Subject: Companion robot for classrooms

Hello,

We are starting a range of our own for schools. The first product is a small white companion robot that lives on a pupil's table. It talks, listens, watches faces and answers to touch. It has a screen for a face, a neck that turns and nods, two arms with four powered movements each, and hidden wheels. We plan 10,000 a year.

It shares a desk with books: no taller than 360 mm with its head in any attitude, body within 210 mm wide and 180 mm deep, 2.8 kg at most. The head should turn 35° each way and nod 10° down and 20° up. Head and arms should move at 150°/s, and the robot should drive at 0.15 m/s. The hands carry nothing.

Our software is written for a seven-inch touch display that we already buy: 165 × 100 × 3.5 mm, active over 154 × 86 mm. Schools charge from USB-C at 5 V and 2 A. We need six hours at an average of 9 W, and a full charge in 15 hours overnight. Rooms reach 30 °C.

Children will hold it and force it. A forced joint must not break, an arm must take a pull of 60 N, and a finger in the crook of an elbow must not be squeezed by more than 20 N. The robot must not drive off a table, nor tip on an 8° slope in any pose. No wire may show. The battery needs a fire enclosure to IEC 62368-1.

We are precision moulders, in plastic and metal, with our own toolroom. Our presses take parts up to 250 mm long, and we have no paint line for housings. Parts and labour should stay below €400 a robot, tooling apart.

Regards

The designer's answer:

**What a child's desk asks of the robot**

1. **Loads.** I plan with a head of 0.7 kg, and 0.15 kg of arm beyond each shoulder with its middle 70 mm from the joint. A level arm then asks 0.15 × 9.81 × 0.07 = 0.10 N m. The bowed head, with its middle taken as 42 mm ahead of the neck, asks 0.7 × 9.81 × 0.042 = 0.29 N m. Hands force the joints harder than any motion does, so every drive needs a slipping element.

2. **Energy.** Six hours at 9 W take 54 Wh. Six 18650 cells, two in series and three in parallel, give 7.4 V × 9 Ah = 67 Wh. Four cells would give 44 Wh, which lasts 4.9 hours. The pack lies low in the base.

**Twelve axes for the price of one drive**

3. **One servo module.** Two neck axes, eight arm axes and two wheels make twelve drives. Twelve bought smart servos would carry a supplier's margin twelve times, which the €400 cannot spare. The customer moulds plastic and steel, so it can make one module, 41 × 22 × 24 mm, 120,000 times a year.

4. **Gearing.** A coreless motor, 10 × 15 mm, gives 2.2 mN m at stall and 24,000 rpm. Four stages give 575:1. With an assumed efficiency of 0.72, the stall torque is 0.0022 × 575 × 0.72 = 0.91 N m, a third of it without end. The same ratio at the 50 mm wheels would give only 0.11 m/s, so their first stage differs: 269:1, or 0.23 m/s unloaded.

5. **Current sets the strength.** One board layout takes three shunts. For a start to 150°/s in 0.1 s, the load alone, without the motor's own rotor, asks:

| Axis | Needed, N m | Limit, N m |
|---|---|---|
| Neck pan | 0.13 | 0.6 |
| Neck tilt, with spring | 0.26 | 0.9 |
| Shoulder swing | 0.09 | 0.6 |
| Shoulder pitch, roll | 0.12 | 0.6 |
| Elbow | 0.01 | 0.3 |
| Wheel, on 8° | 0.04 | 0.4 |

6. **Clutch.** A tolerance ring between output gear and shaft slips at 0.7 N m, or 1 N m in the tilt. That is above the motor's limit, so only a hand, or the jolt when a moving joint is stopped, makes it slip. The angle magnet sits on the shaft, beyond the clutch, so the reading stays true.

**A heavy face on a small neck**

7. **Balance spring.** Without help, a bowed head would take nearly all of the tilt motor's continuous 0.30 N m. A larger motor would not fit the common case. An extension spring pulls about 7.6 N on a 36 mm lever, 0.27 N m with the head bowed, and fades to 0.03 N m as the head rises. About 0.1 N m at most should remain.

8. **Neck bearings.** The pan axis runs in two thin bearings, 20 × 27 × 4 mm, set 18 mm apart, so the servo shaft carries torque only. Pan moves 40° each way, with a hard stop at 45°. Tilt runs from 15° down to 25° up, with stops 1.5° beyond.

9. **Colour by parts.** There is no paint line, so the black surround of the screen and the brow are one moulding, and the white dome begins behind them. The joint hides the colour change. At no more than 223 mm, this face frame is the longest moulding and fits the presses.

**Arms that children will pull and poke**

10. **Swing.** Both swing axes lean forward by 8°, with the seam between the body shells. The arm's root ends in a 16.2 mm flange under a forked keeper of the frame. An upward pull bears on the keeper, not on the servo's shaft. A sideways one is shared by that shaft and a bush under the shoulder cover.

11. **Elbow.** The sleeve's jaw rises at 45° and the hand's slopes at 40°, which gives 85° of bend. This V can catch a finger. The elbow's bridge is therefore held to 0.25 A, or 0.30 N m. That presses with 0.30 / 0.0182 = 16 N at the barrel, and with less further out. Both jaws are rounded.

12. **Hollow shafts.** Leads outside the joints would show and be pulled. The servo shaft has a 5 mm bore, and leads run through it at pan, swing and pitch. At roll and elbow they lie in loops inside the covers. Clamps and ties hold them on both sides of each arm joint.

**Staying on the table**

13. **Wheels and balls.** Two driven wheels turn the robot on the spot; four would have to scrub. The bowed head and raised arms bring weight ahead of the axle, so a ball supports the robot 53 mm in front, and another stands behind. Two skids, 0.5 mm above the table, widen the front support.

14. **Edges.** Six reflex sensors look down through the skirts. The middle front one leads its ball by 15 mm. From 0.2 m/s the robot needs 0.01 × 200 + 200² / (2 × 1900) = 12.5 mm, at the 1.9 m/s² it is expected to bear.

**Frame inside, covers outside**

15. **Structure.** Load-bearing shells would save two mouldings, but the rear one could not come off for service with the arms in place. A frame of two glass-filled nylon halves carries neck and arms instead. The shells, shoulder cover and tray are flame-retardant PC-ABS and enclose the battery.

16. **Heat.** The computer module gives off 2.5 W. A finned aluminium plate of 10 K/W behind it runs 25 K above the air in the head.

**Making**

- Covers: PC-ABS, injection moulded; walls 2.5 mm in the head and shoulder cover, 3 mm in the body shells, 1.2 to 1.6 mm in the arms and neck. Most ribs and bosses have 0.6° of draft.
- Frames, forks, yoke, head carrier, tilt brackets, arm stops, lead clamps and servo cases: moulded PA6-GF30. The yoke's bearing seat is then milled.
- Gears: 48 a robot in injection-moulded 42CrMo4, hardened to 42 HRC; 12 nylon motor pinions for quiet.
- Output shafts: turned and milled stainless steel 303.
- Straps: stamped galvanised steel.
- Wheels and speaker box: moulded ABS; the tyres are overmoulded TPE. Microphone ducts: moulded EPDM rubber. Caps over axles and balls: moulded acetal, as plain bearings.
- Heat spreader: sawn from an aluminium extrusion. Balance spring: coiled steel. Circuit boards: FR4.
- Windows and light bars: diffusing polycarbonate. Lens: clear polycarbonate with a hard lacquer.
- Bought: motors, bearings, pins, clutch rings, magnets, screws, display, camera, computer module, battery, sensors, loudspeaker and foils.

**Assembly and service**

1. Build the servos, with grease for life.
2. Close each hand and shoulder, then the sleeve round both; add the root and swing servo.
3. Close the frame on the pan servo and bearings. Add arms, shoulder cover, neck and front shell.
4. Fit the tray with wheels, speaker, battery and power board. Screw the upper body on and plug its leads from behind.
5. Build the face, screw it to the neck and hook in the spring. Add chin, dome and side caps.
6. Test, then plug and close the rear shell. It comes off again to reach the power board's rear sockets.

**Check against the brief**

- Height: met, about 327 mm of 360 at the worst tilt.
- Body: met, 187 × 163 mm of 210 × 180. Mass: met, 2.5 kg of 2.8, which leaves 0.3 kg for the battery's box.
- Head angles: met, 40° each way, 15° down and 25° up.
- Joint speed: met by calculation, about 175°/s at 6 V with a level arm.
- Driving: met by calculation, about 0.17 m/s up 8° at 6 V.
- Payload: none needed. Display: its 165 × 100 × 3.5 mm fit, behind a window of 156 × 88 mm. The model adds a raised touch glass of 1.6 mm, bonded to the lens. The customer has to say whether the display has one; if not, the gap must be closed.
- Six hours: met with a new pack, 67 Wh against 54 Wh, and down to 81% of its capacity. Its maker must say after how many charges that is.
- Charge: met by calculation, 9 Ah at 1 A is 9 hours plus the taper.
- 30 °C rooms: to be tested, once the warming of the air in the head is worked out.
- Forced joints: to be tested.
- Arm pull: to be tested. At 70 N I estimate that the root lifts 0.5 mm of about 5 mm of spline.
- Elbow squeeze: not shown. The 16 N become more than 20 N if the gears' efficiency exceeds 0.87, and a moving arm can press until the clutch slips, at 0.7 / 0.0182 = 38 N. It is to be measured on a moving arm, and current or speed cut if it passes 20 N.
- Table edge: to be tested; the margin is 2.5 mm. At a slanting edge a skid's toe may stop beyond it, and the sensors are dead when the robot is off. The speed must be held to the brief's 0.15 m/s: 0.01 × 150 + 150² / (2 × 1900) = 7.4 mm, which leaves 7.6 mm. Its stand with a toe over the edge has to be tested.
- Slope: to be tested; my estimate is 10°.
- Wires: missed at the elbows. At each end of their travel about 3 mm of the hand's cable slot is uncovered, and a lead may be seen in it. The slot must lose that much at each end, and the lead's free movement be tested.
- Fire enclosure: to be tested. The 13 × 45 mm wheel openings are its weak spot. The pack must get a closed box of the same flame-retardant PC-ABS, whose room and heat have to be worked out. The model that follows has none of the changes asked for in this list and below it, and each of them holds up its release.
- Part length: met, 223 mm at most of 250. Housing colour: met without paint.
- €400: not costed, which must be done before release. The common servo, gears made in-house and the shared board layout serve it.

Trade-offs I accept: the power key is the only stop. The microphones' narrow ducts need an equaliser. Some mould edges shut off at 0.6° or less and want hardened inserts.

One I don't accept: other joints are stronger than the elbows and may squeeze harder close to their axes. Pan, swing, pitch and roll must take the elbow's shunt, whose 0.30 N m covers the 0.13 N m they need at most; their start with the rotor has to be tested. The tilt needs 0.26 N m, so its squeeze must be measured and any gap that traps a finger closed.

design.py (build123d, millimetres) builds the pieces and their assembly, and ends with product, the parts list, where each made piece names the folder of its shop programs. Its other words: bodies: what moves as one, the first standing still; joins: how the copies of a body hold; joints: a tree, each at 0 in the pose drawn; stops: copies that meet at the end of a range; couples: gears, screws, belts and cables; followers: pushed along until they touch; rolls: how it runs on the floor; springs: their two ends; order: each copy with the way it comes from, and how far; show: about six seconds of the product at work; along: threaded on before the wire is fixed; yearly: how many are made in a year; spec: the ratings, loads, sizes and flows of such a product; drives: what moves each axis; tools: tool points with their payload; harnesses: wires and cables with their ends, holds and runs, cut to length. Part 1 of 4:

FILE: design.py
"""Tabletop companion robot: screen face, two-axis neck, two four-axis arms, two hidden wheels.

The robot faces +y, and +x is its right hand. All twelve axes share one servo module with a hollow output shaft.
"""

from functools import cache
from itertools import accumulate
from math import acos, asin, atan2, copysign, cos, degrees, dist, hypot, pi, radians, sin, sqrt, tan

from build123d import *


# Moulding
DRAFT = 0.6  # ribs, pockets and bosses
SHUT_OFF = 3.5  # edges along which the halves of a mould shut on each other
GATE_ROOM = 0.8  # left free for the scar of a neighbour's gate
WALL = 2.5  # head and shoulder cover
BODY_WALL = 3
FRAME_WALL = 3
ARM_WALL = 1.6
SEAM = 0.3  # gap that shows between two covers
TOUCH_MARKS, MARK_PITCH, MARK_DEPTH = [(-3.6, 1.2), (-1.4, 2.2), (-0.4, 2.6)], 2.3, 0.3  # five dashes mark the touch zones of crown and belly: from, to; outermost first
SPIGOT, HEAD_SEAT = 1.2, 2.7  # beyond the parting of two halves: the end of a screw boss, and the seat of its screw
# Thread-forming: diameter, length
SCREWS = {"case": (1.6, 20), "clamp": (1.6, 4), "hand": (1.6, 5), "small": (2.0, 6), "medium": (2.5, 8), "long": (2.5, 12), "large": (2.9, 9.5)}

# Axes
DECK_AT, LEAN = (0, 21.5, 132), 8  # middle of the shoulders; the swing axes and the seams lean forward
SWING_X, PITCH_Y, BALL_X, ELBOW_DROP = 52, -6, 59.5, 61
NECK_AT = (0, 6, 178)  # pan and tilt cross here
FACE_Y, FACE_Z = 57.5, 67  # middle of the face from the neck
WHEEL_D, WHEEL_W, WHEEL_Y, TRACK = 50, 11, 12, 110
# The controller's limits. Tilt is 20 either way from a face that looks 5 up; the controller also keeps the arms off body and head.
RANGES = {"pan": (-40, 40), "tilt": (-15, 25), "swing": (-5, 85), "pitch": (-70, 200), "roll": (-3, 100), "elbow": (0, 85)}
POSE = {"pan": 0, "tilt": -15, "swing": 85, "pitch": 18, "roll": 28, "elbow": 0}

# Outer shapes. A row: level, x from, x to, y from, y to, y of the widest line, fullness below and above that line (2 is an ellipse)
HEAD_ROWS = (  # depth behind the face; y is up
    (0, -107.5, 107.5, -75, 70.5, -8, 2.6, 2.8),
    (23, -111.5, 111.5, -81, 75.5, -8, 2.7, 2.8),
    (55, -108, 108, -79.5, 72, -6, 2.8, 2.8),
    (85, -94, 94, -69, 62.5, -3, 2.9, 2.8),
    (105, -70.5, 70.5, -52, 47.5, -1, 3.0, 2.8),
    (115, -42, 42, -31, 29, 0, 3.0, 2.8),
    (118, -4, 4, -3, 3, 0, 3.0, 2.8))
BODY_ROWS = tuple((z, -side, side, back, front, DECK_AT[1] - (DECK_AT[2] - z) * tan(radians(LEAN)), full_back, full_front)
                  for z, side, back, front, full_back, full_front in (
    (7, 62, -36, 68, 2.8, 2.7),
    (12, 76, -52, 79, 2.8, 2.7),
    (22, 89, -66.5, 88.5, 2.8, 2.7),
    (38, 93.5, -71.5, 91.5, 2.8, 2.5),
    (56, 93, -69, 88.5, 2.8, 2.3),
    (85, 88, -63, 80, 2.9, 2.15),
    (125, 76, -52.5, 63.5, 2.85, 2.2),
    (144, 70.5, -47, 53.5, 2.75, 2.1),
    (156, 66, -40, 47, 2.55, 2.05),
    (164, 60, -30, 42.5, 2.4, 2.0)))
SLEEVE_ROWS = (  # upper arm, from the ball's centre; +x is its outer side
    (-84, -22, 22.5, -25.5, 25.5, 0, 2.6, 2.6),
    (-62, -23, 24.5, -26, 26, 0, 2.6, 2.6),
    (-42, -21, 26, -25, 25, 0, 2.5, 2.5),
    (-22, -17.5, 26.5, -22.5, 22.5, 0, 2.5, 2.5),
    (-4, -13, 25.5, -18.5, 18.5, 0, 2.5, 2.5))
STEM_ROWS = tuple((x, -wide, wide, -high, high, 0, full, full) for x, wide, high, full in (  # from the root into the ball's caps; from the ball's centre
    (-35, 10.5, 10.5, 2.0),
    (-31.5, 10.5, 10.5, 2.0),
    (-28.5, 10.6, 10.4, 2.0),
    (-25.5, 11.7, 9.9, 2.3),
    (-22, 14.3, 9, 2.9),
    (-18, 17.3, 8.5, 3.3),
    (-12, 19.5, 8, 3.3)))
MITT_ROWS = (  # hand, from the elbow
    (-44.5, -1.5, 1.5, -2, 2, 0, 2.2, 2.2),
    (-42.5, -10.5, 10.5, -12.5, 12.5, 0, 2.2, 2.2),
    (-35, -19, 19, -22.5, 22.5, 0, 2.2, 2.2),
    (-24, -22.5, 22.5, -27, 27, 0, 2.3, 2.3),
    (-11, -23.5, 23.5, -27.5, 27.5, 0, 2.4, 2.4),
    (5, -23, 23, -26, 26, 0, 2.5, 2.5))

# Arm
ROOT_R, ROOT_TOP, ROOT_BOTTOM = 31.3, 16, -24
# The root's hub ends in a flange that runs under a forked keeper of the frame, which bears a pull on the arm
ROOT_HUB, ROOT_HUB_D, ROOT_FLANGE = -29.2, 12, (16.2, 2)  # flange: diameter, thickness
KEEPER, KEEPER_PLAY = (7, 14, 2.2), 0.2  # reach beyond the axis, half width, thickness at the tip
ROOT_SCREWS = [(20.5, 13), (-20, -16), (6, -23.5)]  # under the shoulder cover
STEM_HOLE_D, STEM_X, STEM_WALL, STEM_PLAY = 22, 26.3, 1.2, 0.15  # the stem turns in a round hole of the bowl, and starts inside it
TONGUE_W, LID_PLAY = 25, 0.25  # the root's lid lies in the bowl, and its tongue shuts the notch above the stem
LID_FLAT = ARM_WALL + GATE_ROOM - ROOT_R  # for the lid's gate
ROOT_PIVOT_D, PITCH_SERVO_X = 8, -11
PITCH_BEARING, PITCH_BEARING_X = (12, 18, 4), 20.6  # 6701
BEARING_RIB, BEARING_LIP = (2, 22.6), 0.9  # two ribs, each with a seat and a lip for one edge of the bearing; rib: thickness, width
PITCH_CLIP = (10.9, 13.1, 0.6)  # crescent ring for a shaft of 12: groove, outside, thickness
# A ring keyed to the fork's hub has a finger that meets a rib of the root: a forced arm stops before its lead winds up
STOP_RING_D, STOP_RING_X, STOP_RING_KEY = 15.4, (13.6, PITCH_BEARING_X - 0.9), (3, 0.8)  # key: width, depth
PITCH_FINGER_R, PITCH_FINGER_X, PITCH_FINGER_HALF, PITCH_OVERRUN = 12.5, 18, 17.5, 2.5  # tip, outer face, half angle; degrees beyond the range
BALL_R, BAND, BAND_WALL, BAND_SLOT = 25, 14.2, 1.4, (55, 208)
DRUM_R, DRUM_ARC, LEAD_WAY, FORK_HUB_D = 23.15, (52, 226), 203, 11.6  # from that way on, the rear disc is open for the lead
FORK_FLANGE = (-27.8, -25.3)  # joins hub and bridge inside the stem: from, to
CAP_RIM, CAP_WEB, STEM_SEAM = BAND + 0.4, 15.6, 0.1  # a web fills the corner between the cap's rim and its half of the stem
CAP_RIBS, CAP_CRUSH = 6, 0.15  # crush ribs that grip the fork's hub
FORK_SCREWS = (15.5, (88, 138))  # radius, angles
FORK_GRIP_X, FORK_GRIP_RIB = -22, (4.4, 1.8, 1.5)  # slot and tongue that clamp the arm's lead between its twist and its loop; rib: width, length, overlap
EAR_R, BARREL_R, BARREL_HALF, ELBOW_HUB_D = 18.5, 18.2, 16.5, 11.6
EAR_ROOM_D = 2 * EAR_R + 0.5
SLEEVE_BLEND, MITT_BLEND = 1, 1.5  # on the ledge round the ball, and on both jaws of the elbow
CUFF, CUFF_GAP, CUFF_BLEND = 4.7, 0.5, 0.5  # above the elbow's axis; behind a straight elbow, mitt and sleeve close to a fine seam
# The sleeve's halves meet in a hairline down its back and front. Two pins locate them, and two hooks of the inner half catch in ribs of the outer one
ARM_PINS, ARM_HOOKS = [(9, -35.5), (-19.5, -47.5)], [(18, -28.5), (-18, -38.5)]
ARM_HOOK, ARM_BARB, ARM_CATCH, CATCH_RIB = (6, 1.1, 6), 0.8, 3, 1.2  # hook: width, thickness at its neck, reach
# Notches of hook and catch, as x and outward from the hook's neck; they hold by a square ledge, and a blade in the seam frees them
ARM_HOOK_NOTCH = [(0, ARM_BARB + 0.1), (0, -0.05), (ARM_CATCH + 0.03, -0.05), (ARM_CATCH + 0.03, ARM_BARB + 0.1)]
ARM_CATCH_NOTCH = [(ARM_CATCH, -1.5), (ARM_CATCH, ARM_BARB + 0.1), (ARM_HOOK[2] + 0.5, ARM_BARB + 0.1), (ARM_HOOK[2] + 0.5, -1.5)]
POST_D, PIN_D, PIN_H = 4.2, 2, 2.8  # pins between the halves of sleeve and hand
ARM_MARK = (-14.5, -17.5)  # dash on the outer side, from and to
HAND_PINS = [(9, -37.5), (0, 14.6)]
HAND_SCREW, HAND_LUG_W, HAND_LUG_Y = (18.1, -8.3), 3.6, (-5, 1.3)  # lugs on the barrel's ends, under the upper arm's ears
PALM_AT, PALM_TILT, PALM_WINDOW = (-14, 0, -39), 40, (13, 30)
# The window's skirt lies behind the wall and stands on a ledge in each half of the hand
PALM_SKIRT, PALM_FOOT, PALM_LEDGE = (-1.3, 1), -6.2, (12.5, 1.4)  # skirt: inside and outside from the opening; ledge: from the parting, thickness
HAND_BOARD_AT = (-3, 3, -31.5)

# Neck
NECK_R, NECK_RIM, NECK_FLOOR = 36.5, (15, 5), -25.5
TILT_SERVO_WAY = 125
PAN_BEARING, PAN_BEARING_Z, LOWER_BEARING_Z = (20, 27, 4), 137, 119  # two 6704: the upper one bears the weight, the lower one a lift
PAN_CLIP = (18, 22.2, 1)  # crescent ring for a shaft of 20, pushed on from the front
STEM_END, PAN_SEAT_D = -64, PAN_BEARING[0] - 0.02
PAN_STOP, STOP_FINGER = 45, (16, 19.5, 3)  # a forced head stops here, before its cable winds up; finger: from, to, half width
COLLAR_SCREWS = [(13.5, -31), (-13.5, -31)]
YOKE_RIBS, YOKE_CRUSH, TILT_FLOAT = (2, 17), 0.2, 0.08  # crush ribs along the tilt servo's flanks; end play of each bracket
TILT_PEG, TILT_PEG_D, TILT_OVERRUN = (8.5, -19), 4.4, 1.5  # on the yoke, between two horns of the drive bracket; degrees beyond the range
# The balance spring pulls 0.26 N a mm on a lever of 36 to 38, and carries the head's weight over the whole tilt
SPRING_WIRE, SPRING_D, SPRING_COILS, SPRING_FREE = 0.7, 7.6, 29, 29
YOKE_EYE, CARRIER_EYE = (-6, 38), (-28, 15)  # where its hooks bear

# Head: x right, y up, z behind the face
BROW, CHIN, CHIN_TOP, CAP_X, CAP_FRONT, FACE_EDGE = 23, 63, -46, 92.4, 4.3, 3.5
CAP_ENDS, CAP_FLARE, CAP_CORNER = (-54, 47.5), 19, 13  # front edge of a side cap: from, to; its rim flares from there, with round corners
LENS_T, LENS_GATE, FACE_BACK = 1.8, 6, 3.5
DISPLAY, DISPLAY_Y, WINDOW = (165, 100, 3.5), -2, (156, 88)
DISPLAY_PAD = (150, 5, 1.5)  # foam, squeezed by the carrier
LIGHT_BAR_X, LIGHT_BAR_Y, LIGHT_BAR_T = 89.5, (-24, 18), 1.6
CAMERA_Y = 57
MIC_CIRCLE, MIC_Z, MIC_BOARD_Y = 29.5, 56.5, 55
CROWN_SLOT = (56.5, 69.5, 46.5, 2.6)  # x from, x to, depth, width
MIC_BOARD, MIC_DUCT, MIC_SQUEEZE = (71, 65, 1), (1.3, 5.6), 0.5  # duct: inside at the board, outside
MIC_MOUTH, MIC_DRAFT = (3.6, 0.8), 1  # the duct's mouth under its pinhole: diameter, depth; the draft of its bore
MIC_RIB_X = 8  # slotted ribs of brow and dome that hold the board's front and rear edge
KEY_X, KEY_Z, KEY_CAP = -30, 13.2, (28, 12.5, 2.5)  # power key in the brow; length, width, corner
KEY_BOARD, KEY_BOARD_Y, KEY_SCREW_X = (28, 12, 1.0), 59, 10.5
KEY_SWITCH, KEY_SWITCH_Y, KEY_PLUNGER, KEY_TRAVEL = (4.5, 2.6, 3.3), 3.9, 0.9, 0.2  # Alps SKRT
KEY_PEGS, KEY_PEG_D, KEY_FLANGE = [(2.125, 0), (-2.125, 0)], 0.7, 1.2
# Two legs of the cap land on the board's edge after 0.6; a silicone pad takes up the stroke beyond the switch's, which feels 7 N at most
KEY_STROKE, KEY_PAD, KEY_LEG = 0.6, (3, 1.5), (3, 1.8)  # pad: diameter, thickness; leg: width, thickness
AERIAL, AERIAL_X, AERIAL_Z = (34, 9, 0.3), 36, 14  # inside the brow, 10 and more from all metal
CARRIER_Z, CARRIER_RIB = (8, 10), 2
CARRIER_SCREWS = [(50, 54), (-50, 54), (25, -58), (-25, -58)]
DOME_SCREWS, DOME_SLACK, DOME_HOLE_D = [(98, 23), (98, -30)], 0.4, 3.3  # under the side caps; the slack takes up the scatter of two mouldings
CHIN_SCREWS, CHIN_GATE = [(46, -64), (69, -58)], (45, 3)  # gate: x, width
CAP_HOOKS = [(34, 38), (-34, 38), (22, 66), (-26, 66)]
HOOK_NOTCH, HOOK_BARB = WALL + 0.25, 0.7  # the barb lets go over a ramp of 45 degrees
BRACKET_SCREWS, BRACKET_FOOT, BRACKET_SOLE = [(22, -20), (22, -38)], 18, (-42.5, -15.5, 3.5)  # sole: from, to, thickness
BRACKET_X = (13, 17.5, 26.5)  # inner face, outer face, end of the foot
MAIN_BOARD, MAIN_BOARD_Y, MAIN_BOARD_Z = (130, 56, 1.2), 16, 19
MAIN_BOARD_HOLES = [(x, y) for x in (-61, 61) for y in (-24, 24)]
MODULE, MODULE_Y, THERMAL_PAD, THERMAL_PAD_SQUEEZE = (40.5, 40.5, 2.8), -5, (36, 36, 1.5), 0.35
SPREADER, SPREADER_HOLE_D, SPREADER_SCREW_X = (72, 50, 2), 2.4, 30
FINS, FIN_PITCH, FIN_T, FIN_H, FIN_CORNER = 10, 7.5, 1.2, 12, 0.4  # upright, so that the air rises between them; 10 K/W

# Body
COVER_SEAM, COVER_RING = 16.3, 27.5
COVER_RISE = (10.3, 6.1, 6.8)  # at the ring round the neck: behind, beside and in front of it; the head passes just above
COVER_KNEE, COVER_KNEE_H = (4.2, 2, 3.2), 5.6  # the shoulder's curve leaves the seam toward this point: inward behind, beside and in front; upward
SCOOP_AT, SCOOP_R, SCOOP_BLEND = (63, 77, 128), 37, 6
SENSOR_LAND = (121.8, 129.3, 16)  # shallow step round the presence sensor's recess: from, to, width
SENSOR_Z, BELLY_Z, BELLY_D, PORT_Z = 131, 91.5, 10, 57
BELLY_BOARD_Y, BELLY_STEM, PORT_BOARD_Y, PORT_SCREW_X = 68, 71, -59.3, 20
BELLY_SEAT, BELLY_LEDGE, BELLY_SKIRT, BELLY_KEY = 73, 1.5, 1.6, 2  # the window's skirt stands on a ledge, and a lug in a notch clocks it
BELLY_MARK_Z, PORT_RECESS, USB_HEIGHT = 76, (13, 7, 2.6), 8.5  # the recess takes the 12.35 by 6.5 grip of a USB-C plug
COVER_SCREWS = [(12, 22), (14, -54)]
TOP_TAB = (3.4, 2.2)  # of the front shell, under the front screws of the cover: half width, thickness
REAR_HOOK, REAR_HOOK_W, REAR_BARB, REAR_BAR = (-27, 126), 8, 0.8, 5  # of the rear shell; each clasps a bar of the tower
REAR_NOTCH = [(-REAR_BARB - 0.03, -REAR_BAR - 1.4), (0.1, -REAR_BAR - 1.4), (0.1, -0.1), (-REAR_BARB, 0.4)]  # lets go over a ramp of 60 degrees
LEDGES, LEDGE_TIP = (3.7, -2), 48.3  # tops of the frame's front and rear ledge, and the front one's end
WEB_X, TOWER_X, STEP, SWING_SERVO_TOP = 39, 20, -24.1, ROOT_HUB - 0.3
FRAME_SCREWS, FRAME_FEET = [(27.5, 125), (-17, 126)], [(38.5, 36), (38.5, -31)]
PLUG_ARCH = (24, 94)  # in the cross walls, for the leads and the hand that plugs them: half width, top
TIE_BAR = (-10, 71.5)  # above the side window, for the neck's bundle
STRAP, STRAP_CORNER, STRAP_HOLE_D, STRAP_HOLES, STRAP_Z = (58, 12, 1.9), 3, 2.8, (-15, 34), 19.3

# Base
TRAY_Z, TRAY_ROW = (8.5, 11.5), (0, -70, 70, -46, 76, 3, 2.8, 2.7)
TRAY_MOUTH, TRAY_FLARE = {1: 17, -1: 11}, 6  # the shells' openings flare over this length, by this angle
FRONT_LUG, REAR_TAB = (53, 50), (53, -26)  # screws of the shells
WHEEL_SERVO_X, RIM_D = 21, 44
STUB_D, PILLOW_X, PILLOW_SCREW_Y, AXLE_CAP = 8, 64.6, 8.8, (5.6, 2.4)  # outer bearing of a wheel; its cap: width, wall
CASTER_D, CASTER_SCREW_X, CASTER_CAP_Z = 12, 10.5, 15.5
CASTERS = {"front caster": (65, 0), "rear caster": (-29, 0.5)}  # y, lift: the rear ball stands clear, so that both wheels always bear
SKID_X, SKID_Y, SKID_Z = 34, (50, 63), 0.5  # y of heel and toe; the soles stand clear of the table
SKID_W, SKID_CORE_W, SKID_CHAMFER = 6.4, 2.6, 1.2
SPEAKER_D, SPEAKER_H, SPEAKER_Y, SPEAKER_EAR = 30, 7, 4, 20.5
GASKET, GASKET_Z = (26, 30, 1.5), 12  # foam under the speaker's rim, squeezed by a third
CELL_D, PACK_L, PACK_AT = 18.6, 69, (0, 52, 48.3)
PACK_PAD, PACK_PAD_SQUEEZE = (60, 22, 4), 1.3
END_PAD, END_PAD_SQUEEZE = (23, 52, 2), 0.2  # cushions and insulates the ends of the cells
PACK_STRAP_W, PACK_STRAP_T, PACK_FOOT_Z, PACK_SCREW = 22, 1.52, 19.5, (44, 47)
POWER_BOARD, POWER_BOARD_Y, POWER_BOARD_Z = (68, 74, 1.6), -8, 46
POWER_BOARD_HOLES = [(13, 32), (-13, 32), (13, -32), (-13, -32)]
# In front, the leads of the base; in two rows at the open back, those of the upper body; under the rear edge, those of the rear shell
POWER_SOCKETS = {"battery": (-4, 26), "right wheel": (21.5, 31), "left wheel": (-21.5, 31), "speaker": (29.5, 31),
                 "front shell": (-6.5, -21.5), "neck pan": (12.5, -21.5),
                 "neck": (0, -32.5), "right swing": (21, -32.5), "left swing": (-21, -32.5), "right roll": (29.3, -32.5), "left roll": (-29.3, -32.5),
                 "port": (-24.5, -31), "rear shell": (24.7, -32.5)}
# Six edge sensors in the skirts of the front (1) and rear (-1) shell enclose wheels, casters and the skids' heels, and lead them by 15 or more on any heading.
# From 0.2 m/s the robot stops in 13: 10 ms, then the 1.9 m/s2 that it bears with head and arms forward.
EYES = {1: [(0, 80), (62, 55), (-62, 55)], -1: [(0, -54), (62, -30), (-62, -30)]}
EYE, EYE_Z = (6.4, 4.9, 6.5), 16  # ITR20001/T
EDGE_BOARD, EDGE_BOARD_HOLE = (10, 25, 1.0), (0, 2)
EDGE_BOARD_Z = EYE_Z + EDGE_BOARD[1] / 2
LIGHT_BOARD, LIGHT_BOARD_HOLE = (20, 13, 0.8), (7, 0)
PORT_BOARD = (48, 22, 1.6)
FOIL_T, FOIL_W = 0.1, 25  # touch electrodes

# Servo module, output along +z, long side along +x
SERVO_R, SERVO_TAIL, SERVO_H, SERVO_CORNER = 11, 30, 24, 3
CASE_WALL, CASE_LOW, CASE_MID, CASE_ROOF = 1.2, 4.3, 13, 22.1
CASE_SCREWS = [(8.6, -8.7), (17.3, 8.7)]
EAR_X, EAR_H = (20.5, 26), 1.5  # mounting ears on both flanks
STRAP_POST = SERVO_R - 0.15  # the posts end short of the flank, so that a strap squeezes the case
IDLER_D, IDLER_H = 8, 3
SHAFT_D, SHAFT_BORE, SHAFT_COLLAR, SHAFT_CHAMFER = 8, 5, 8.8, 0.3
SPLINE_ROOT, FLUTE_D, FLUTES = 6.5, 2.2, (-45, 0, 45, 135, 180, 225)  # six round flutes; the two wide lands clock the shaft
SHAFT_SEAT = SHAFT_D - 0.02  # drive end: slides into the bearing with retaining compound
SHAFT_Z = (5.6, 16.6, 19.5, 24.2, 29.5)  # foot, collar from and to, start of the spline, tip
MOTOR_D, MOTOR_L, MOTOR_SHAFT = 10, 15, 0.8
SERVO_BOARD_T = 0.8
SHUNTS = {"Servo board": 665, "Strong servo board": 430, "Elbow servo board": 1300}  # milliohms: the bridges limit at 0.5, 0.77 and 0.25 A
STAGES = [(0.4, 46, 10, 15.5), (0.3, 42, 10, -55), (0.2, 60, 11, 7.5), (0.2, 60, 11, 80)]  # from the output back: module, wheel, pinion, way to the pinion; 575 to 1
FAST_STAGES = [*STAGES[:3], (0.2, 51, 20, STAGES[3][3])]  # the wheels' servos, on the same centres; 269 to 1
GEAR_Z = {"output": (13.3, 16.5), "third": (13.2, 16.8, 18.4), "second": (16.7, 18.9, 20.2), "first": (18.8, 20.5, 21.9), "pinion": (20.3, 21.9)}
GEAR_SHIFT, BACKLASH, GEAR_PIN_TOP, GEAR_PIN_PLAY = 0.3, 0.15, 23.1, 0.07  # play of the pins' upper ends, which takes up the scatter between two cases
GEAR_PINS = {"third": (1.2, 12), "second": (1.2, 8), "first": (0.8, 8)}  # diameter, length; hardened to 60 HRC and ground, in gears of 42 HRC
# Each gearbox is filled for life with 0.3 g of lithium PAO grease with EP additives, NLGI 2: on pins, bores, teeth and the shaft's plain bearing
SLIP_RING = (8, 9, 3)
GEAR_BORE = SLIP_RING[1] - 0.04
MAGNET = (8, 11, 2.5)
MAGNET_Z = 6.6
SERVO_BEARING = (8, 12, 3.5)  # MR128
SOCKETS = {"in": (25.3, 2.0), "out": (25.3, -5.4)}  # JST SH, flush with the back of the case
# A clamp on the back of each arm servo shuts two leads in, over two tongues. Three wires of 0.7 stack 1.4 by 1.3, and are squeezed by 0.2
GRIP_X, GRIP_Y, GRIP, GRIP_TONGUE = 15, 3.2, (1.4, 1.1), 0.4  # grip: width, height
CLAMP, CLAMP_WALL, CLAMP_SOLE = (4, 2.4), 0.9, 1  # length, height
SOCKET_BODY, SOCKET_PLAY = (-1.0, 1.9, 2.5), 0.35  # BM03B-SRSS-TB from its origin: from, to, half width


# ---------------------------------------------------------------- sketches and features

ACROSS = Plane.YZ  # sketch in y and z, drawn along x
AHEAD = Plane(origin=(0, 0, 0), x_dir=(0, 0, 1), z_dir=(0, 1, 0))  # sketch in z and x, drawn along y


def polar(radius, angle, centre=(0, 0)):
    return centre[0] + radius * cos(radians(angle)), centre[1] + radius * sin(radians(angle))


def rect(x0, x1, y0, y1, radius=0):
    with BuildSketch() as sketch:
        with Locations(((x0 + x1) / 2, (y0 + y1) / 2)):
            RectangleRounded(abs(x1 - x0), abs(y1 - y0), radius) if radius else Rectangle(abs(x1 - x0), abs(y1 - y0))
    return sketch.sketch


def disc(d, at=(0, 0)):
    with BuildSketch() as sketch:
        with Locations(at):
            Circle(d / 2)
    return sketch.sketch


def slot(a, b, width):
    with BuildSketch() as sketch:
        with Locations(((a[0] + b[0]) / 2, (a[1] + b[1]) / 2)):
            SlotCenterToCenter(hypot(b[0] - a[0], b[1] - a[1]), width, rotation=degrees(atan2(b[1] - a[1], b[0] - a[0])))
    return sketch.sketch


def outline(*corners, radius=0):
    turning = sum(a[0] * b[1] - a[1] * b[0] for a, b in zip(corners, corners[1:] + corners[:1]))
    with BuildSketch() as sketch:
        Polygon(*(corners if turning > 0 else corners[::-1]), align=None)
        if radius:
            fillet(sketch.vertices(), radius)
    return sketch.sketch


def wedge(start, end, radius=90):
    """The sector between two angles."""
    return outline((0, 0), *(polar(radius, start + (end - start) * k / 3) for k in range(4)))


def spline(play=0.0):
    """Section of the servo shaft's end."""
    with BuildSketch() as sketch:
        Circle((SHAFT_D + play) / 2)
        with Locations(*(polar((SPLINE_ROOT + FLUTE_D) / 2, angle) for angle in FLUTES)):
            Circle((FLUTE_D - play) / 2, mode=Mode.SUBTRACT)
    return sketch.sketch


def servo_outline(grow=0.0, turn=0):
    with BuildSketch() as sketch:
        add(rect(0, SERVO_TAIL + grow, -SERVO_R - grow, SERVO_R + grow))
        fillet(sketch.vertices().group_by(Axis.X)[-1], SERVO_CORNER + grow)
        Circle(SERVO_R + grow)
    return sketch.sketch.rotate(Axis.Z, turn)


def pad(sketch, start, end, draft=DRAFT, on=Plane.XY, mode=Mode.ADD):
    """Extrudes a sketch, or a pattern of them, from one level of a plane to another; it narrows by the draft on the way."""
    if isinstance(sketch, list):
        return add([block(one, start, end, draft, on) for one in sketch], mode=mode)
    return extrude(on.offset(start) * sketch, amount=end - start, taper=draft, mode=mode)


def pocket(sketch, start, end, draft=DRAFT, on=Plane.XY):
    return pad(sketch, start, end, draft, on, Mode.SUBTRACT)


def block(sketch, start, end, draft=DRAFT, on=Plane.XY):
    """A pad that is trimmed before it joins the piece."""
    return pad(sketch, start, end, draft, on, Mode.PRIVATE)


def hollow(room, floor, radius):
    """Takes a room out of the piece, with round corners along its upper (-1) or lower (0) end."""
    cells = [cell.fillet(radius, cell.faces().sort_by(Axis.Z)[floor].edges()) for cell in room.solids()]
    return add(cells, mode=Mode.SUBTRACT)


def turned(profile, at=(0, 0), on=Plane.XY, mode=Mode.ADD):
    """Revolves corners (radius, level) about the plane's normal through a point, or through each point of a pattern."""
    if isinstance(at, list):
        return add([turned(profile, one, on, Mode.PRIVATE) for one in at], mode=mode)
    place = on.location * Pos(*at) * Rot(0, 0, 37)  # keeps the seam off the parting planes
    return revolve(place * (Plane.XZ * outline(*profile)), Axis(place.position, on.z_dir), mode=mode)


def boss(at, d, tip, root, on=Plane.XY, mode=Mode.ADD, draft=DRAFT):
    """A round post of diameter d at its tip, which thickens toward its root."""
    return turned([(0, tip), (d / 2, tip), (d / 2 + abs(root - tip) * tan(radians(draft)), root), (0, root)], at, on, mode)


def bore(at, d, mouth, floor, on=Plane.XY, lead=0.0, mode=Mode.SUBTRACT, draft=0):
    """A round hole, with a lead-in chamfer at its mouth."""
    rim = [(d / 2 + lead, mouth), (d / 2, mouth + copysign(lead, floor - mouth))] if lead else [(d / 2, mouth)]
    return turned([(0, mouth), *rim, (d / 2 - abs(floor - mouth) * tan(radians(draft)), floor), (0, floor)], at, on, mode)


def pilot(at, screw, mouth, floor, on=Plane.XY, mode=Mode.SUBTRACT):
    return bore(at, 0.8 * SCREWS[screw][0] + 0.06, mouth, floor, on, 0.2, mode, DRAFT)


def clearance(at, screw, mouth, floor, on=Plane.XY, mode=Mode.SUBTRACT):
    return bore(at, SCREWS[screw][0] + 0.3, mouth, floor, on, mode=mode)


def ball(radius, centre=(0, 0, 0), on=Plane.XY):
    return Solid.make_sphere(radius, Plane(centre, on.x_dir, on.z_dir))


def gear_outline(module, teeth, shift):
    """Involute teeth of 20 degrees, one tooth on +x."""
    pitch, pressure = module * teeth / 2, radians(20)
    base, tip, root = pitch * cos(pressure), pitch + module * (1 + shift), pitch - module * (1.25 - shift)
    involute = lambda angle: tan(angle) - angle
    half = lambda r: degrees((pi / 2 + 2 * shift * tan(pressure) - BACKLASH / 2) / teeth + involute(pressure) - involute(acos(min(base / r, 1))))
    middle = max((root + tip) / 2, pitch)
    edges = []
    for k in range(teeth):
        at, following = 360 * k / teeth, 360 * (k + 1) / teeth
        edges += [Edge.make_three_point_arc(*(polar(r, at - half(r)) for r in (root, middle, tip))),
                  Edge.make_line(polar(tip, at - half(tip)), polar(tip, at + half(tip))),
                  Edge.make_three_point_arc(*(polar(r, at + half(r)) for r in (tip, middle, root))),
                  Edge.make_line(polar(root, at + half(root)), polar(root, following - half(root)))]
    return Face(Wire(edges))


def shaft_socket(mouth, floor, on=Plane.XY, at=(0, 0), mode=Mode.SUBTRACT):
    """Takes the spline of a servo shaft; its ribs bear 11 MPa when the clutch slips at 0.7 N m."""
    return pad(Pos(*at) * spline(0.12), mouth, floor, DRAFT, on, mode), bore(at, SPLINE_ROOT + 0.3, mouth, mouth + copysign(0.6, floor - mouth), on, 0.5, mode)


def spigot_seat(at, d, way, on=Plane.XY, level=0):
    """Takes the end of the other half's screw boss, which lines the two halves up."""
    return bore(at, d + 0.06, level, level + way * SPIGOT, on, 0.3)


def spigot_seats(places, d, slack, level=0):
    """The first seat locates, the second is a slot toward it and clocks, and the others leave their bosses slack all round."""
    first, second, *others = places
    toward = degrees(atan2(first[1] - second[1], first[0] - second[0]))
    ends = polar(slack, toward, second), polar(-slack, toward, second)
    return [spigot_seat(first, d, 1, level=level), *(spigot_seat(at, d + 2 * slack, 1, level=level) for at in others),
            pocket(slot(*ends, d + 0.06), level, level + SPIGOT, 0), pocket(slot(*ends, d + 0.66), level, level + 0.4, 45)]


def pin(at, way, on):
    r = PIN_D / 2
    return turned([(0, 0), (r, 0), (r, way * (PIN_H - 0.3)), (r - 0.3, way * PIN_H), (0, way * PIN_H)], at, on)


def pin_hole(at, way, on):
    return bore(at, PIN_D + 0.1, 0, way * (PIN_H + 0.7), on, 0.2)


def slab(x=(-300, 300), y=(-300, 300), z=(-300, 300)):
    return Solid.make_box(*(abs(b - a) for a, b in (x, y, z)), Plane((min(x), min(y), min(z))))


def both(points):
    """Points on the right, and their mirror images."""
    return [(side * x, *rest) for side in (1, -1) for x, *rest in points]


def left(piece):
    with BuildPart() as mirrored:
        mirror(piece, Plane.YZ)
    return mirrored.part


# ---------------------------------------------------------------- flowing shapes

def smooth(rows, steps=60):
    """Many rows on the natural cubic spline through the given ones."""
    h = [stride(a, b) for a, b in zip(rows, rows[1:])]
    columns = []
    for v in zip(*rows):
        bend = [0.0] * len(v)
        for _ in range(40):
            for k in range(1, len(h)):
                kink = (v[k + 1] - v[k]) / h[k] - (v[k] - v[k - 1]) / h[k - 1]
                bend[k] = (6 * kink - h[k - 1] * bend[k - 1] - h[k] * bend[k + 1]) / (2 * (h[k - 1] + h[k]))
        columns.append([v[k] * (1 - t) + v[k + 1] * t - h[k] ** 2 / 6 * t * (1 - t) * (bend[k] * (2 - t) + bend[k + 1] * (1 + t))
                        for k in range(len(h)) for t in (j / steps for j in range(steps))] + [v[-1]])
    return list(zip(*columns))


def stride(a, b):
    return hypot(b[0] - a[0], sum(abs(v - u) for u, v in zip(a[1:5], b[1:5])) / 4)


def row_at(rows, value, scale=None):
    scale = scale or [row[0] for row in rows]
    k = min(max(sum(s <= value for s in scale) - 1, 0), len(rows) - 2)
    t = (value - scale[k]) / (scale[k + 1] - scale[k])
    return tuple(a + (b - a) * t for a, b in zip(rows[k], rows[k + 1]))


def shrunk(row, by):
    return (row[0], row[1] + by, row[2] - by, row[3] + by, row[4] - by, *row[5:])


def inset(rows, wall):
    """The rows of the surface that lies one wall further in."""
    result = []
    for k, row in enumerate(rows):
        a, b = rows[max(k - 1, 0)], rows[min(k + 1, len(rows) - 1)]
        flares = [atan2(out * (b[i] - a[i]), b[0] - a[0]) for i, out in zip((1, 2, 3, 4), (-1, 1, -1, 1))]
        rise = wall * sum(map(sin, flares)) / 4
        result.append((row[0] + rise, *(row[i] - out * (wall - rise * sin(f)) / cos(f) for i, out, f in zip((1, 2, 3, 4), (-1, 1, -1, 1), flares)), *row[5:]))
    return result


def section(row, count=32):
    """The rounded outline of one row, at its level."""
    level, x0, x1, y0, y1, middle, below, above = row
    ring = []
    for k in range(721):
        c, s = cos(radians(k / 2 - 90)), sin(radians(k / 2 - 90))
        full = 2 * (2 ** (0.5 - 1 / (above if s > 0 else below)) - 1)
        ring.append(((x1 if c > 0 else -x0) * c * (1 + full * s * s), middle + (y1 - middle if s > 0 else middle - y0) * s * (1 + full * c * c), level))
    run = [0, *accumulate(dist(a, b) for a, b in zip(ring, ring[1:]))]
    points = [row_at(ring, run[-1] * ((k + 2.5) % count) / count, run) for k in range(count)]
    return Face(Wire([Edge.make_spline(points, periodic=True, parameters=list(range(count + 1)))]))


def lofted(rows, count):
    run = [0, *accumulate(stride(a, b) for a, b in zip(rows, rows[1:]))]
    with BuildPart() as body:
        loft([section(row_at(rows, run[-1] * k / (count - 1), run)) for k in range(count)])
    return body.part


@cache
def skin(rows, wall=0.0):
    """The solid through the rows, or the room inside its wall."""
    return lofted(inset(smooth(rows), wall), 3 * len(rows))


def on_wall(room, start, outward):
    """Where a ray from inside meets a shell."""
    return max((hit for hit, _ in room.find_intersection_points(Axis(start, outward))), key=Vector(outward).dot)


def foil(room, centre, outward, along, length, width=FOIL_W, thickness=FOIL_T):
    """A touch electrode or an aerial, stuck to the inside of a shell."""
    plane, steps = Plane(centre, along, outward), (-0.5, -0.25, 0, 0.25, 0.5)
    points = [[on_wall(room, plane.from_local_coords((u * length, v * width)), outward) for u in steps] for v in steps]
    with BuildPart() as electrode:
        thicken(Face.make_surface_from_array_of_points(points), thickness, normal_override=-Vector(outward))
    return electrode.part


# ---------------------------------------------------------------- standard parts

def make_screw(kind):
    d, length = SCREWS[kind]
    with BuildPart() as screw:
        turned([(0, -length), (0.1 * d, -length), (d / 2, 0.8 * d - length), (d / 2, 0), (0.95 * d, 0), (0.95 * d, 0.48 * d), (0.65 * d, 0.83 * d), (0, 0.83 * d)])
        for x, y in ((0.5 * d, 0.11 * d), (0.11 * d, 0.5 * d)):
            pocket(rect(-x, x, -y, y), 0.83 * d, 0.38 * d, 0)
    return screw.part


def make_ring(inside, outside, width):
    with BuildPart() as ring:
        pad(disc(outside), 0, width, 0)
        bore((0, 0), inside, 0, width)
    return ring.part


def make_inner_ring(inside, outside, width):
    return make_ring(inside, inside + 0.4 * (outside - inside), width)


def make_outer_ring(inside, outside, width):
    return make_ring(inside + 0.4 * (outside - inside) + 0.1, outside, width)


def make_pin(d, length):
    r = d / 2
    with BuildPart() as pin:
        turned([(0, 0), (r - 0.12, 0), (r, 0.12), (r, length - 0.12), (r - 0.12, length), (0, length)])
    return pin.part


def make_circlip(groove, outside, thickness, gap=135):
    with BuildPart() as clip:
        add(make_ring(groove, outside, thickness))
        pocket(wedge(-gap / 2, gap / 2), 0, thickness, 0)
    return clip.part


def plate(size, holes=(), d=2.2, corner=1.0):
    with BuildPart() as flat:
        pad(rect(-size[0] / 2, size[0] / 2, -size[1] / 2, size[1] / 2, corner), 0, size[2], 0)
        for at in holes:
            bore(at, d, 0, size[2])
    return flat.part


# ---------------------------------------------------------------- servo module

def gear_centres():
    """Output, third, second and first gear, motor."""
    centres = [(0, 0)]
    for module, wheel, pinion, way in STAGES:
        centres.append(polar(module * (wheel + pinion) / 2, way, centres[-1]))
    return centres


def gear_angles(output, stages):
    """The angle of each gear at which its teeth mesh with those of the one before."""
    angles = [output]
    for _, wheel, pinion, way in stages:
        angles.append((way + 180 - 180 / pinion + (way - angles[-1]) * wheel / pinion) % 360)
    return angles


_, THIRD_AT, SECOND_AT, FIRST_AT, MOTOR_AT = gear_centres()
MOTOR_Z = CASE_LOW + SERVO_BOARD_T
MOTOR_TABS = [(-2.9, -1.6), (-2.9, 1.6)]


def socket_window(at, play=SOCKET_PLAY):
    near, far, half = SOCKET_BODY
    return rect(at[0] + near - play, at[0] + far + play, at[1] - half - play, at[1] + half + play, play)


def clamp_lane(y, width):
    return rect(GRIP_X - CLAMP[0] / 2, GRIP_X + CLAMP[0] / 2, y - width / 2, y + width / 2)


def make_lead_clamp():
    """Two saddles, with the screw's well between them."""
    width, height = GRIP
    with BuildPart() as clamp:
        pad(clamp_lane(0, 2 * (GRIP_Y + CLAMP_WALL) + width), 0, -CLAMP[1], 0)
        fillet(clamp.edges().filter_by(Axis.X).group_by(Axis.Z)[0], 0.8)
        pocket(clamp_lane(0, 2 * (GRIP_Y - CLAMP_WALL) - width), -CLAMP[1], -CLAMP_SOLE, 0)
        for y in (GRIP_Y, -GRIP_Y):
            pocket(rect(y - width / 2, y + width / 2, -GRIP_TONGUE - height, 1, 0.4), 0, SERVO_TAIL, 0, ACROSS)
        clearance((GRIP_X, 0), "clamp", 0, -CLAMP_SOLE)
    return clamp.part


def make_servo_lower_case():
    with BuildPart() as case:
        pad(servo_outline(), CASE_LOW, 0)
        hollow(block(servo_outline(-CASE_WALL), CASE_LOW, CASE_WALL), 0, CASE_WALL / 2)
        pad(disc(IDLER_D), 0, -IDLER_H, 0)
        chamfer(case.edges().group_by(Axis.Z)[0], 0.3)
        for y in (GRIP_Y, -GRIP_Y):
            pad(clamp_lane(y, GRIP[0] - 0.1), 0, -GRIP_TONGUE, 0)
        reach = SCREWS["clamp"][1] - CLAMP_SOLE
        boss((GRIP_X, 0), 3.5, reach, CASE_WALL)
        pilot((GRIP_X, 0), "clamp", 0, reach)
        boss((0, 0), SHAFT_BORE + 2.2, CASE_LOW, CASE_WALL)
        boss((0, 0), SHAFT_BORE, CASE_LOW, -IDLER_H, mode=Mode.SUBTRACT)
        for at in CASE_SCREWS:
            add(boss(at, 5.2, 2.6, CASE_WALL, mode=Mode.PRIVATE) & block(servo_outline(-0.5), 0, CASE_LOW, 0))
            boss(at, 3.7, CASE_LOW, 2.6)
            pocket(slot(at, (at[0], 2 * at[1]), 3.4), 0, 1.5, 0)
            clearance(at, "case", 0, CASE_LOW)
        for at in SOCKETS.values():
            pocket(socket_window(at), 0, CASE_WALL, 0)
            pocket(socket_window(at, SOCKET_PLAY + 0.3), CASE_WALL, CASE_WALL - 0.4, 45)
    return case.part


def make_servo_middle_case():
    deck, sleeve = CASE_MID - 1.4, MOTOR_Z + 1.6
    with BuildPart() as case:
        pad(servo_outline(), CASE_LOW, CASE_MID)
        pad(rect(*EAR_X, -SERVO_R - EAR_H, SERVO_R + EAR_H, 0.5), CASE_LOW, CASE_MID)
        hollow(block(servo_outline(-CASE_WALL), CASE_LOW, deck), -1, CASE_WALL / 2)
        boss(MOTOR_AT, MOTOR_D + 2, sleeve, deck)
        boss((0, 0), SHAFT_D + 2.6, deck - 1.6, deck)
        pad(disc(SHAFT_D + 3.4), CASE_MID, GEAR_Z["output"][0] - 0.1, 0)
        boss(THIRD_AT, 3.4, deck - 1.4, deck)
        for at, (gear, (d, length)) in zip((THIRD_AT, SECOND_AT, FIRST_AT), GEAR_PINS.items()):
            boss(at, d + 2, GEAR_Z[gear][0] - 0.1, CASE_MID)
            bore(at, d - 0.01, GEAR_Z[gear][0] - 0.1, GEAR_PIN_TOP - length, lead=0.1)  # the upper case shuts the pin in
        for at in CASE_SCREWS:
            boss(at, 3.7, MOTOR_Z, deck)
            clearance(at, "case", MOTOR_Z, CASE_MID)
        bore((0, 0), SHAFT_D + 0.12, GEAR_Z["output"][0] - 0.1, deck - 1.6, lead=0.3)  # plain bearing of the shaft
        bore(MOTOR_AT, MOTOR_D - 0.04, sleeve, CASE_MID, lead=0.2)  # the motor is pressed in, and stands on the board
    return case.part


def make_servo_upper_case():
    seat = SHAFT_Z[2]
    with BuildPart() as case:
        pad(servo_outline(), CASE_MID, SERVO_H)
        hollow(block(servo_outline(-CASE_WALL), CASE_MID, CASE_ROOF), -1, CASE_WALL / 3)  # the first gear runs close to this corner
        bore(MOTOR_AT, 3.5, CASE_ROOF, GEAR_Z["pinion"][1] + GATE_ROOM, draft=10)
        boss((0, 0), SERVO_BEARING[1] + 2.4, seat, CASE_ROOF)
        bore((0, 0), SERVO_BEARING[1] - 0.03, seat, seat + SERVO_BEARING[2], lead=0.3)
        bore((0, 0), SERVO_BEARING[1] - 1.4, seat, SERVO_H)
        for at, (d, _) in zip((THIRD_AT, SECOND_AT, FIRST_AT), GEAR_PINS.values()):
            bore(at, d + GEAR_PIN_PLAY, CASE_ROOF, GEAR_PIN_TOP + 0.05, lead=0.2)
        for at in CASE_SCREWS:
            boss(at, 3.5, CASE_MID, CASE_ROOF)
            pilot(at, "case", CASE_MID, CASE_ROOF + 0.3)
            bore(at, SCREWS["case"][0] + 0.2, CASE_MID, CASE_MID + 3)
    return case.part


def compound_gear(name, stage, stages=STAGES, hub=0):
    """A pinion that drives the stage before, under the wheel of this stage."""
    foot, step, top = GEAR_Z[name]
    with BuildPart() as gear:
        pad(gear_outline(stages[stage - 1][0], stages[stage - 1][2], GEAR_SHIFT), foot, step, 0)
        pad(gear_outline(*stages[stage][:2], -GEAR_SHIFT), step, top, 0)
        if hub:
            boss((0, 0), 2.6, hub, top)
        bore((0, 0), GEAR_PINS[name][0] + 0.04, foot, hub or top, lead=0.1)
    return gear.part


def make_first_gear(stages=STAGES):
    return compound_gear("first", 3, stages)


def make_second_gear():
    return compound_gear("second", 2)


def make_third_gear():
    return compound_gear("third", 1, hub=CASE_ROOF - 0.2)


def make_motor_pinion(stages=STAGES):
    with BuildPart() as pinion:
        pad(gear_outline(stages[3][0], stages[3][2], GEAR_SHIFT), *GEAR_Z["pinion"], 0)
        bore((0, 0), MOTOR_SHAFT - 0.04, *GEAR_Z["pinion"], lead=0.1)
    return pinion.part


def make_output_gear():
    with BuildPart() as gear:
        pad(gear_outline(*STAGES[0][:2], -GEAR_SHIFT), *GEAR_Z["output"], 0)
        bore((0, 0), GEAR_BORE, *GEAR_Z["output"][::-1], lead=0.2)
    return gear.part


def make_output_shaft():
    foot, low, high, splined, tip = SHAFT_Z
    r, end, inside, collar, c = SHAFT_D / 2, SHAFT_SEAT / 2, SHAFT_BORE / 2, SHAFT_COLLAR / 2, SHAFT_CHAMFER
    with BuildPart() as shaft:
        turned([(inside, foot + c), (inside + c, foot), (r - c, foot), (r, foot + c), (r, low), (collar, low), (collar, high),
                (end, high), (end, tip - c), (end - c, tip), (inside + c, tip), (inside, tip - c)])
        for angle in FLUTES:
            pocket(disc(FLUTE_D, polar((SPLINE_ROOT + FLUTE_D) / 2, angle)), splined, tip, 0)
    return shaft.part


def make_clutch_ring():
    return make_ring(SLIP_RING[0] - 0.03, *SLIP_RING[1:])


def make_motor():
    with BuildPart() as motor:
        pad(disc(MOTOR_D), 0, MOTOR_L, 0)
        bore((0, 0), MOTOR_SHAFT + 0.04, MOTOR_L, 2)
        for at in MOTOR_TABS:
            pad(disc(0.7, at), 0, -1.8, 0)
    return motor.part


def make_motor_rotor():
    with BuildPart() as rotor:
        pad(disc(MOTOR_SHAFT), 2.05, GEAR_Z["pinion"][1] - MOTOR_Z, 0)
    return rotor.part


def make_servo_board():
    with BuildPart() as board:
        pad(servo_outline(-CASE_WALL - 0.2), 0, SERVO_BOARD_T, 0)
        bore((0, 0), SHAFT_BORE + 0.6, 0, SERVO_BOARD_T)
        for x, y in MOTOR_TABS:
            bore((MOTOR_AT[0] + x, MOTOR_AT[1] + y), 0.9, 0, SERVO_BOARD_T)
        for x, y in CASE_SCREWS:
            pocket(slot((x, y), (x, y + copysign(5, y)), 2), 0, SERVO_BOARD_T, 0)
    return board.part


def seat(origin, output, tail):
    """Where a servo lies: the middle of its back on the output axis, and the ways of its shaft and long side."""
    return Plane(origin, x_dir=tail, z_dir=output)

def cradle(servo, toward, root, ribs=(0, 1, 2), span=(-2.2, SERVO_H + 2.2)):
    """Ribs that grow from a wall, so far from the servo's middle, to grip one flank and trap its ear."""
    side = copysign(1, servo.y_dir.dot(Vector(toward)))
    with BuildPart() as grip:
        for k in ribs:
            x = (0, EAR_X[0] - 0.7, EAR_X[1] + 0.7)[k]
            half = 0.55 + (root - SERVO_R) * tan(radians(DRAFT))
            pad(rect(span[0] - half + 0.55, span[1] + half - 0.55, x - half, x + half), side * root, side * (SERVO_R - 2.6), on=AHEAD)
        mouth = [(0, -0.7), (SERVO_R - 2.7, -0.7), (SERVO_R - 2.1, -0.08), (SERVO_R + 0.02, -0.08)]
        pocket(outline(*((side * y, z) for y, z in mouth + [(y, SERVO_H - z) for y, z in mouth[::-1]])), -SERVO_R, SERVO_TAIL, 0, ACROSS)
    return servo.location * grip.part


# ---------------------------------------------------------------- right arm; the left one is its mirror image

PITCH_SEAT = seat((PITCH_SERVO_X, PITCH_Y, 0), (1, 0, 0), (0, 1, 0))
ROLL_SEAT = seat((0, -SERVO_H / 2, 0), (0, 1, 0), (0, 0, -1))
ELBOW_SEAT = seat((-SERVO_H / 2, 0, 0), (1, 0, 0), (0, 0, -1))
HUB_FACE, SOCKET_FLOOR = SERVO_H / 2 + 0.3, SHAFT_Z[4] - SERVO_H / 2 + 0.2  # of a fork that straddles a servo, from its middle
PALM = Pos(*PALM_AT) * Rot(0, 180 + PALM_TILT, 0)


@cache
def root_bowl(wall=0.0, top=ROOT_TOP):
    """One smooth face from the floor to the rim, toward which it opens by a degree."""
    bottom = ROOT_BOTTOM + wall
    flank = lambda z: (ROOT_R - wall - (ROOT_TOP - z) * tan(radians(1)), z)
    with BuildPart() as bowl:
        with BuildSketch(Plane.XZ.rotated((0, 0, 160))):
            with BuildLine():
                Polyline(flank(1), flank(top), (0, top), (0, bottom), (10, bottom))
                Bezier((10, bottom), (ROOT_R - wall - 5, bottom), flank(bottom * 0.55), flank(1))
            make_face()
        revolve(axis=Axis.Z)
    return bowl.part


def stem_hole():
    return bore((PITCH_Y, 0), STEM_HOLE_D, 2 * ROOT_R, STEM_X - 0.4, ACROSS, mode=Mode.PRIVATE)


def root_notch(play=0.0):
    """Above the stem: the fork's hub drops through it into the bowl."""
    half, top = TONGUE_W / 2 + play, ROOT_TOP + 1
    edge = [(half, 0), (half + top * tan(radians(SHUT_OFF)), top)]
    return block(outline(*((PITCH_Y + side * y, z) for side in (1, -1) for y, z in edge[::side])), 18, 2 * ROOT_R, 0, ACROSS)


def bearing_ribs(root):
    """They grow from that level to the pitch axis."""
    thick, width = (size / 2 for size in BEARING_RIB)
    ribs = [block(rect(x - thick, x + thick, PITCH_Y - width, PITCH_Y + width), 0, root, -DRAFT) for x in (PITCH_BEARING_X, PITCH_BEARING_X + PITCH_BEARING[2])]
    return [rib & root_bowl(ARM_WALL / 2) for rib in ribs]


def bearing_seat():
    r, near, far = PITCH_BEARING[1] / 2 + 0.01, PITCH_BEARING_X - 0.05, PITCH_BEARING_X + PITCH_BEARING[2] + 0.05
    lip = r - BEARING_LIP
    return turned([(0, near - 1.5), (lip, near - 1.5), (lip, near), (r, near), (r, far), (lip, far), (lip, STEM_X), (0, STEM_X)], (PITCH_Y, 0), ACROSS, Mode.SUBTRACT)


@cache
def make_root_top():
    """The lid of the bowl; it holds the pitch servo and its bearing down."""
    under, inside = ROOT_TOP - ARM_WALL, 2 * (ROOT_R - ARM_WALL - LID_PLAY)
    with BuildPart() as top:
        add(root_bowl() & root_notch())
        boss((0, 0), inside - 0.6, under, -1, mode=Mode.SUBTRACT)
        pad(disc(inside) & rect(LID_FLAT, ROOT_R, -ROOT_R, ROOT_R), ROOT_TOP, under, 0)
        add(cradle(PITCH_SEAT, (0, 0, 1), under + 0.5))
        add(bearing_ribs(under + 0.5))
        add(stem_hole(), mode=Mode.SUBTRACT)
        bearing_seat()
        for at in ROOT_SCREWS:
            boss(at, 6.4, 0, ROOT_TOP - 1)
            boss(at, 4.2, HEAD_SEAT, ROOT_TOP, mode=Mode.SUBTRACT)
            clearance(at, "small", 0, HEAD_SEAT)
        spigot_seats(ROOT_SCREWS, 4.2, 0.2)
        pocket(rect(PITCH_SERVO_X + SERVO_H, PITCH_FINGER_X, PITCH_Y - 1, PITCH_Y + 1), 0, PITCH_FINGER_R + 0.5)  # room for the stop's finger
        (back, forward), beyond = RANGES["pitch"], PITCH_FINGER_HALF + PITCH_OVERRUN
        sector = Pos(PITCH_Y, 0) * (wedge(forward + beyond - 180, back - beyond + 180, 30) - disc(STOP_RING_D + 1))
        rib = block(rect(STOP_RING_X[0] + 0.7, PITCH_FINGER_X - 0.5, PITCH_Y - 0.1, PITCH_Y + 11), ROOT_TOP - 1, 0)
        add(rib & block(sector, 0, ROOT_R, 0, ACROSS))
        r = ROOT_PIVOT_D / 2
        turned([(0, ROOT_TOP), (r, ROOT_TOP), (r, ROOT_TOP + 3), (r - 0.5, ROOT_TOP + 3.5), (0, ROOT_TOP + 3.5)])
        boss((0, 0), ROOT_PIVOT_D - 3, ROOT_TOP + 2, ROOT_TOP - ARM_WALL, mode=Mode.SUBTRACT)
    return top.part


@cache
def make_root_bottom():
    """The bowl, in one piece up to the shoulder cover."""
    floor = SWING_SERVO_TOP + SHAFT_Z[4] - SERVO_H + 0.05
    with BuildPart() as bottom:
        add(root_bowl() - root_bowl(ARM_WALL, ROOT_TOP + 1))
        filled = root_bowl(ARM_WALL / 2)
        add(cradle(PITCH_SEAT, (0, 0, -1), 25, ribs=(1, 2)) & filled)
        add(bearing_ribs(ROOT_BOTTOM))
        for room in (root_notch(0.1), stem_hole()):
            add(room, mode=Mode.SUBTRACT)
        bearing_seat()
        for at in ROOT_SCREWS:
            add(boss(at, 4.2, SPIGOT, ROOT_BOTTOM, mode=Mode.PRIVATE) & filled)
            pilot(at, "small", SPIGOT, -13)
        for x in (PITCH_SERVO_X + 1, PITCH_SERVO_X + SERVO_H - 2):
            add(block(rect(x - 0.7, x + 0.7, PITCH_Y - 4, PITCH_Y + 1), ROOT_BOTTOM, -SERVO_R - 0.02) & filled)
        top = ROOT_BOTTOM + ARM_WALL + 0.8
        boss((0, 0), ROOT_FLANGE[0], top, ROOT_BOTTOM + 1)
        boss((0, 0), ROOT_HUB_D, ROOT_HUB, ROOT_BOTTOM, draft=0)
        boss((0, 0), ROOT_FLANGE[0], ROOT_HUB, ROOT_HUB + ROOT_FLANGE[1], draft=0)
        shaft_socket(ROOT_HUB, floor)
        bore((0, 0), SHAFT_BORE + 0.8, top, floor, lead=0.6)
    return bottom.part


def fork_screws():
    """As z, x."""
    return [polar(FORK_SCREWS[0], angle)[::-1] for angle in FORK_SCREWS[1]]


def stem(wall=0.0):
    return ACROSS.location * skin(STEM_ROWS, wall)


def fork_flange():
    """All that lies between the two faces of the flange, which have draft."""
    near, far = FORK_FLANGE
    return block(outline((near, 0), (near + 0.3, 20), (far - 0.3, 20), (far, 0), (far - 0.3, -20), (near + 0.3, -20)), -20, 20, 0)


def fork_body(side, wall=0.0):
    """Drum that shuts the band's slot, side disc, and the bridge inside the stem. The room inside is open beyond the drum's arc."""
    with BuildPart() as body:
        add(ball(DRUM_R - wall, on=AHEAD.rotated((0, 110, 0))))
        add(stem(STEM_WALL + STEM_PLAY + wall))
        add(slab(y=(-side * BALL_R, side * (BAND + 0.1 - wall))), mode=Mode.INTERSECT)
    return body.part


def fork_opening(side):
    """The rear half keeps less of its side disc: the arm's cable passes there."""
    beyond = wedge(DRUM_ARC[1], DRUM_ARC[0] + 360)
    if side < 0:
        beyond += wedge(LEAD_WAY, 270) & disc(32)
    return block(beyond, -20, 20, 0, Plane.XZ) - block(disc(35.6 if side > 0 else 15), side * (BAND + 0.1 - ARM_WALL), side * 30, 0, AHEAD)


def fork_half(side):
    """The front half has the whole flange."""
    near, far = FORK_FLANGE
    with BuildPart() as half:
        add(slab((near + 1 if side > 0 else far + 0.1, 50), (0, side * 50), (-50, 50)) - fork_body(side, ARM_WALL))
        if side > 0:
            add(fork_flange())
        add(fork_body(side), mode=Mode.INTERSECT)
        add(fork_opening(side), mode=Mode.SUBTRACT)
        r, end = FORK_HUB_D / 2, SOCKET_FLOOR + 1.3
        turned([(0, side * HUB_FACE), (r, side * HUB_FACE), (r - 0.07, side * (end - 0.4)), (r - 0.5, side * end), (0, side * end)], on=AHEAD)
    return half.part


FORK_END = PITCH_SERVO_X + SERVO_H + 0.3 - BALL_X


def fork_bore():
    """Socket for the pitch servo's shaft, and the cable's way on from it."""
    floor = FORK_END + SOCKET_FLOOR - HUB_FACE
    with BuildPart() as core:
        shaft_socket(FORK_END, floor, ACROSS, mode=Mode.ADD)
        turned([(0, floor), (3.1, floor), (2.9, -BALL_R), (0, -BALL_R)], on=ACROSS)
    return core.part


def fork_grip(width):
    """Section of the ribs that clamp the lead, as z, x."""
    return rect(-width / 2, width / 2, FORK_GRIP_X - FORK_GRIP_RIB[1] / 2, FORK_GRIP_X + FORK_GRIP_RIB[1] / 2)


@cache
def make_fork_front():
    """Takes the roll servo's shaft, and carries the hollow hub that the pitch servo turns."""
    end, clip = FORK_END, PITCH_BEARING_X - BALL_X
    groove, shoulder, flange, r = clip - PITCH_CLIP[2] - 0.1, clip + PITCH_BEARING[2] + 0.05, FORK_FLANGE[0], PITCH_BEARING[0] / 2
    with BuildPart() as fork:
        add(fork_half(1))
        shaft_socket(HUB_FACE, SOCKET_FLOOR, AHEAD)
        for at in fork_screws():
            boss(at, 4.2, -SPIGOT, BAND - 1, AHEAD)
            pilot(at, "small", -SPIGOT, 9, AHEAD)
        turned([(0, end), (r - 0.4, end), (r, end + 0.4), (r, groove), (PITCH_CLIP[0] / 2, groove), (PITCH_CLIP[0] / 2, clip), (r, clip), (r, shoulder),
                (r + 1, shoulder), (r + 1, shoulder + 1), (r, shoulder + 2), (r, flange - 1.2), (r + 1.6, flange + 0.4), (0, flange + 0.4)], on=ACROSS)
        add(fork_bore(), mode=Mode.SUBTRACT)
        rib, _, overlap = FORK_GRIP_RIB
        add(block(fork_grip(rib), BAND, -overlap, on=AHEAD) & fork_body(1, ARM_WALL / 2).fuse(slab(y=(-2, 0))))
        pocket(fork_grip(GRIP[0]), -overlap, GRIP[1] / 2, 0, AHEAD)
        width, depth = STOP_RING_KEY
        for side in (1, -1):
            pocket(rect(-width / 2 - 0.04, width / 2 + 0.04, end - 1, groove), side * (r + 0.5), side * (r - depth - 0.05), on=AHEAD)
    return fork.part
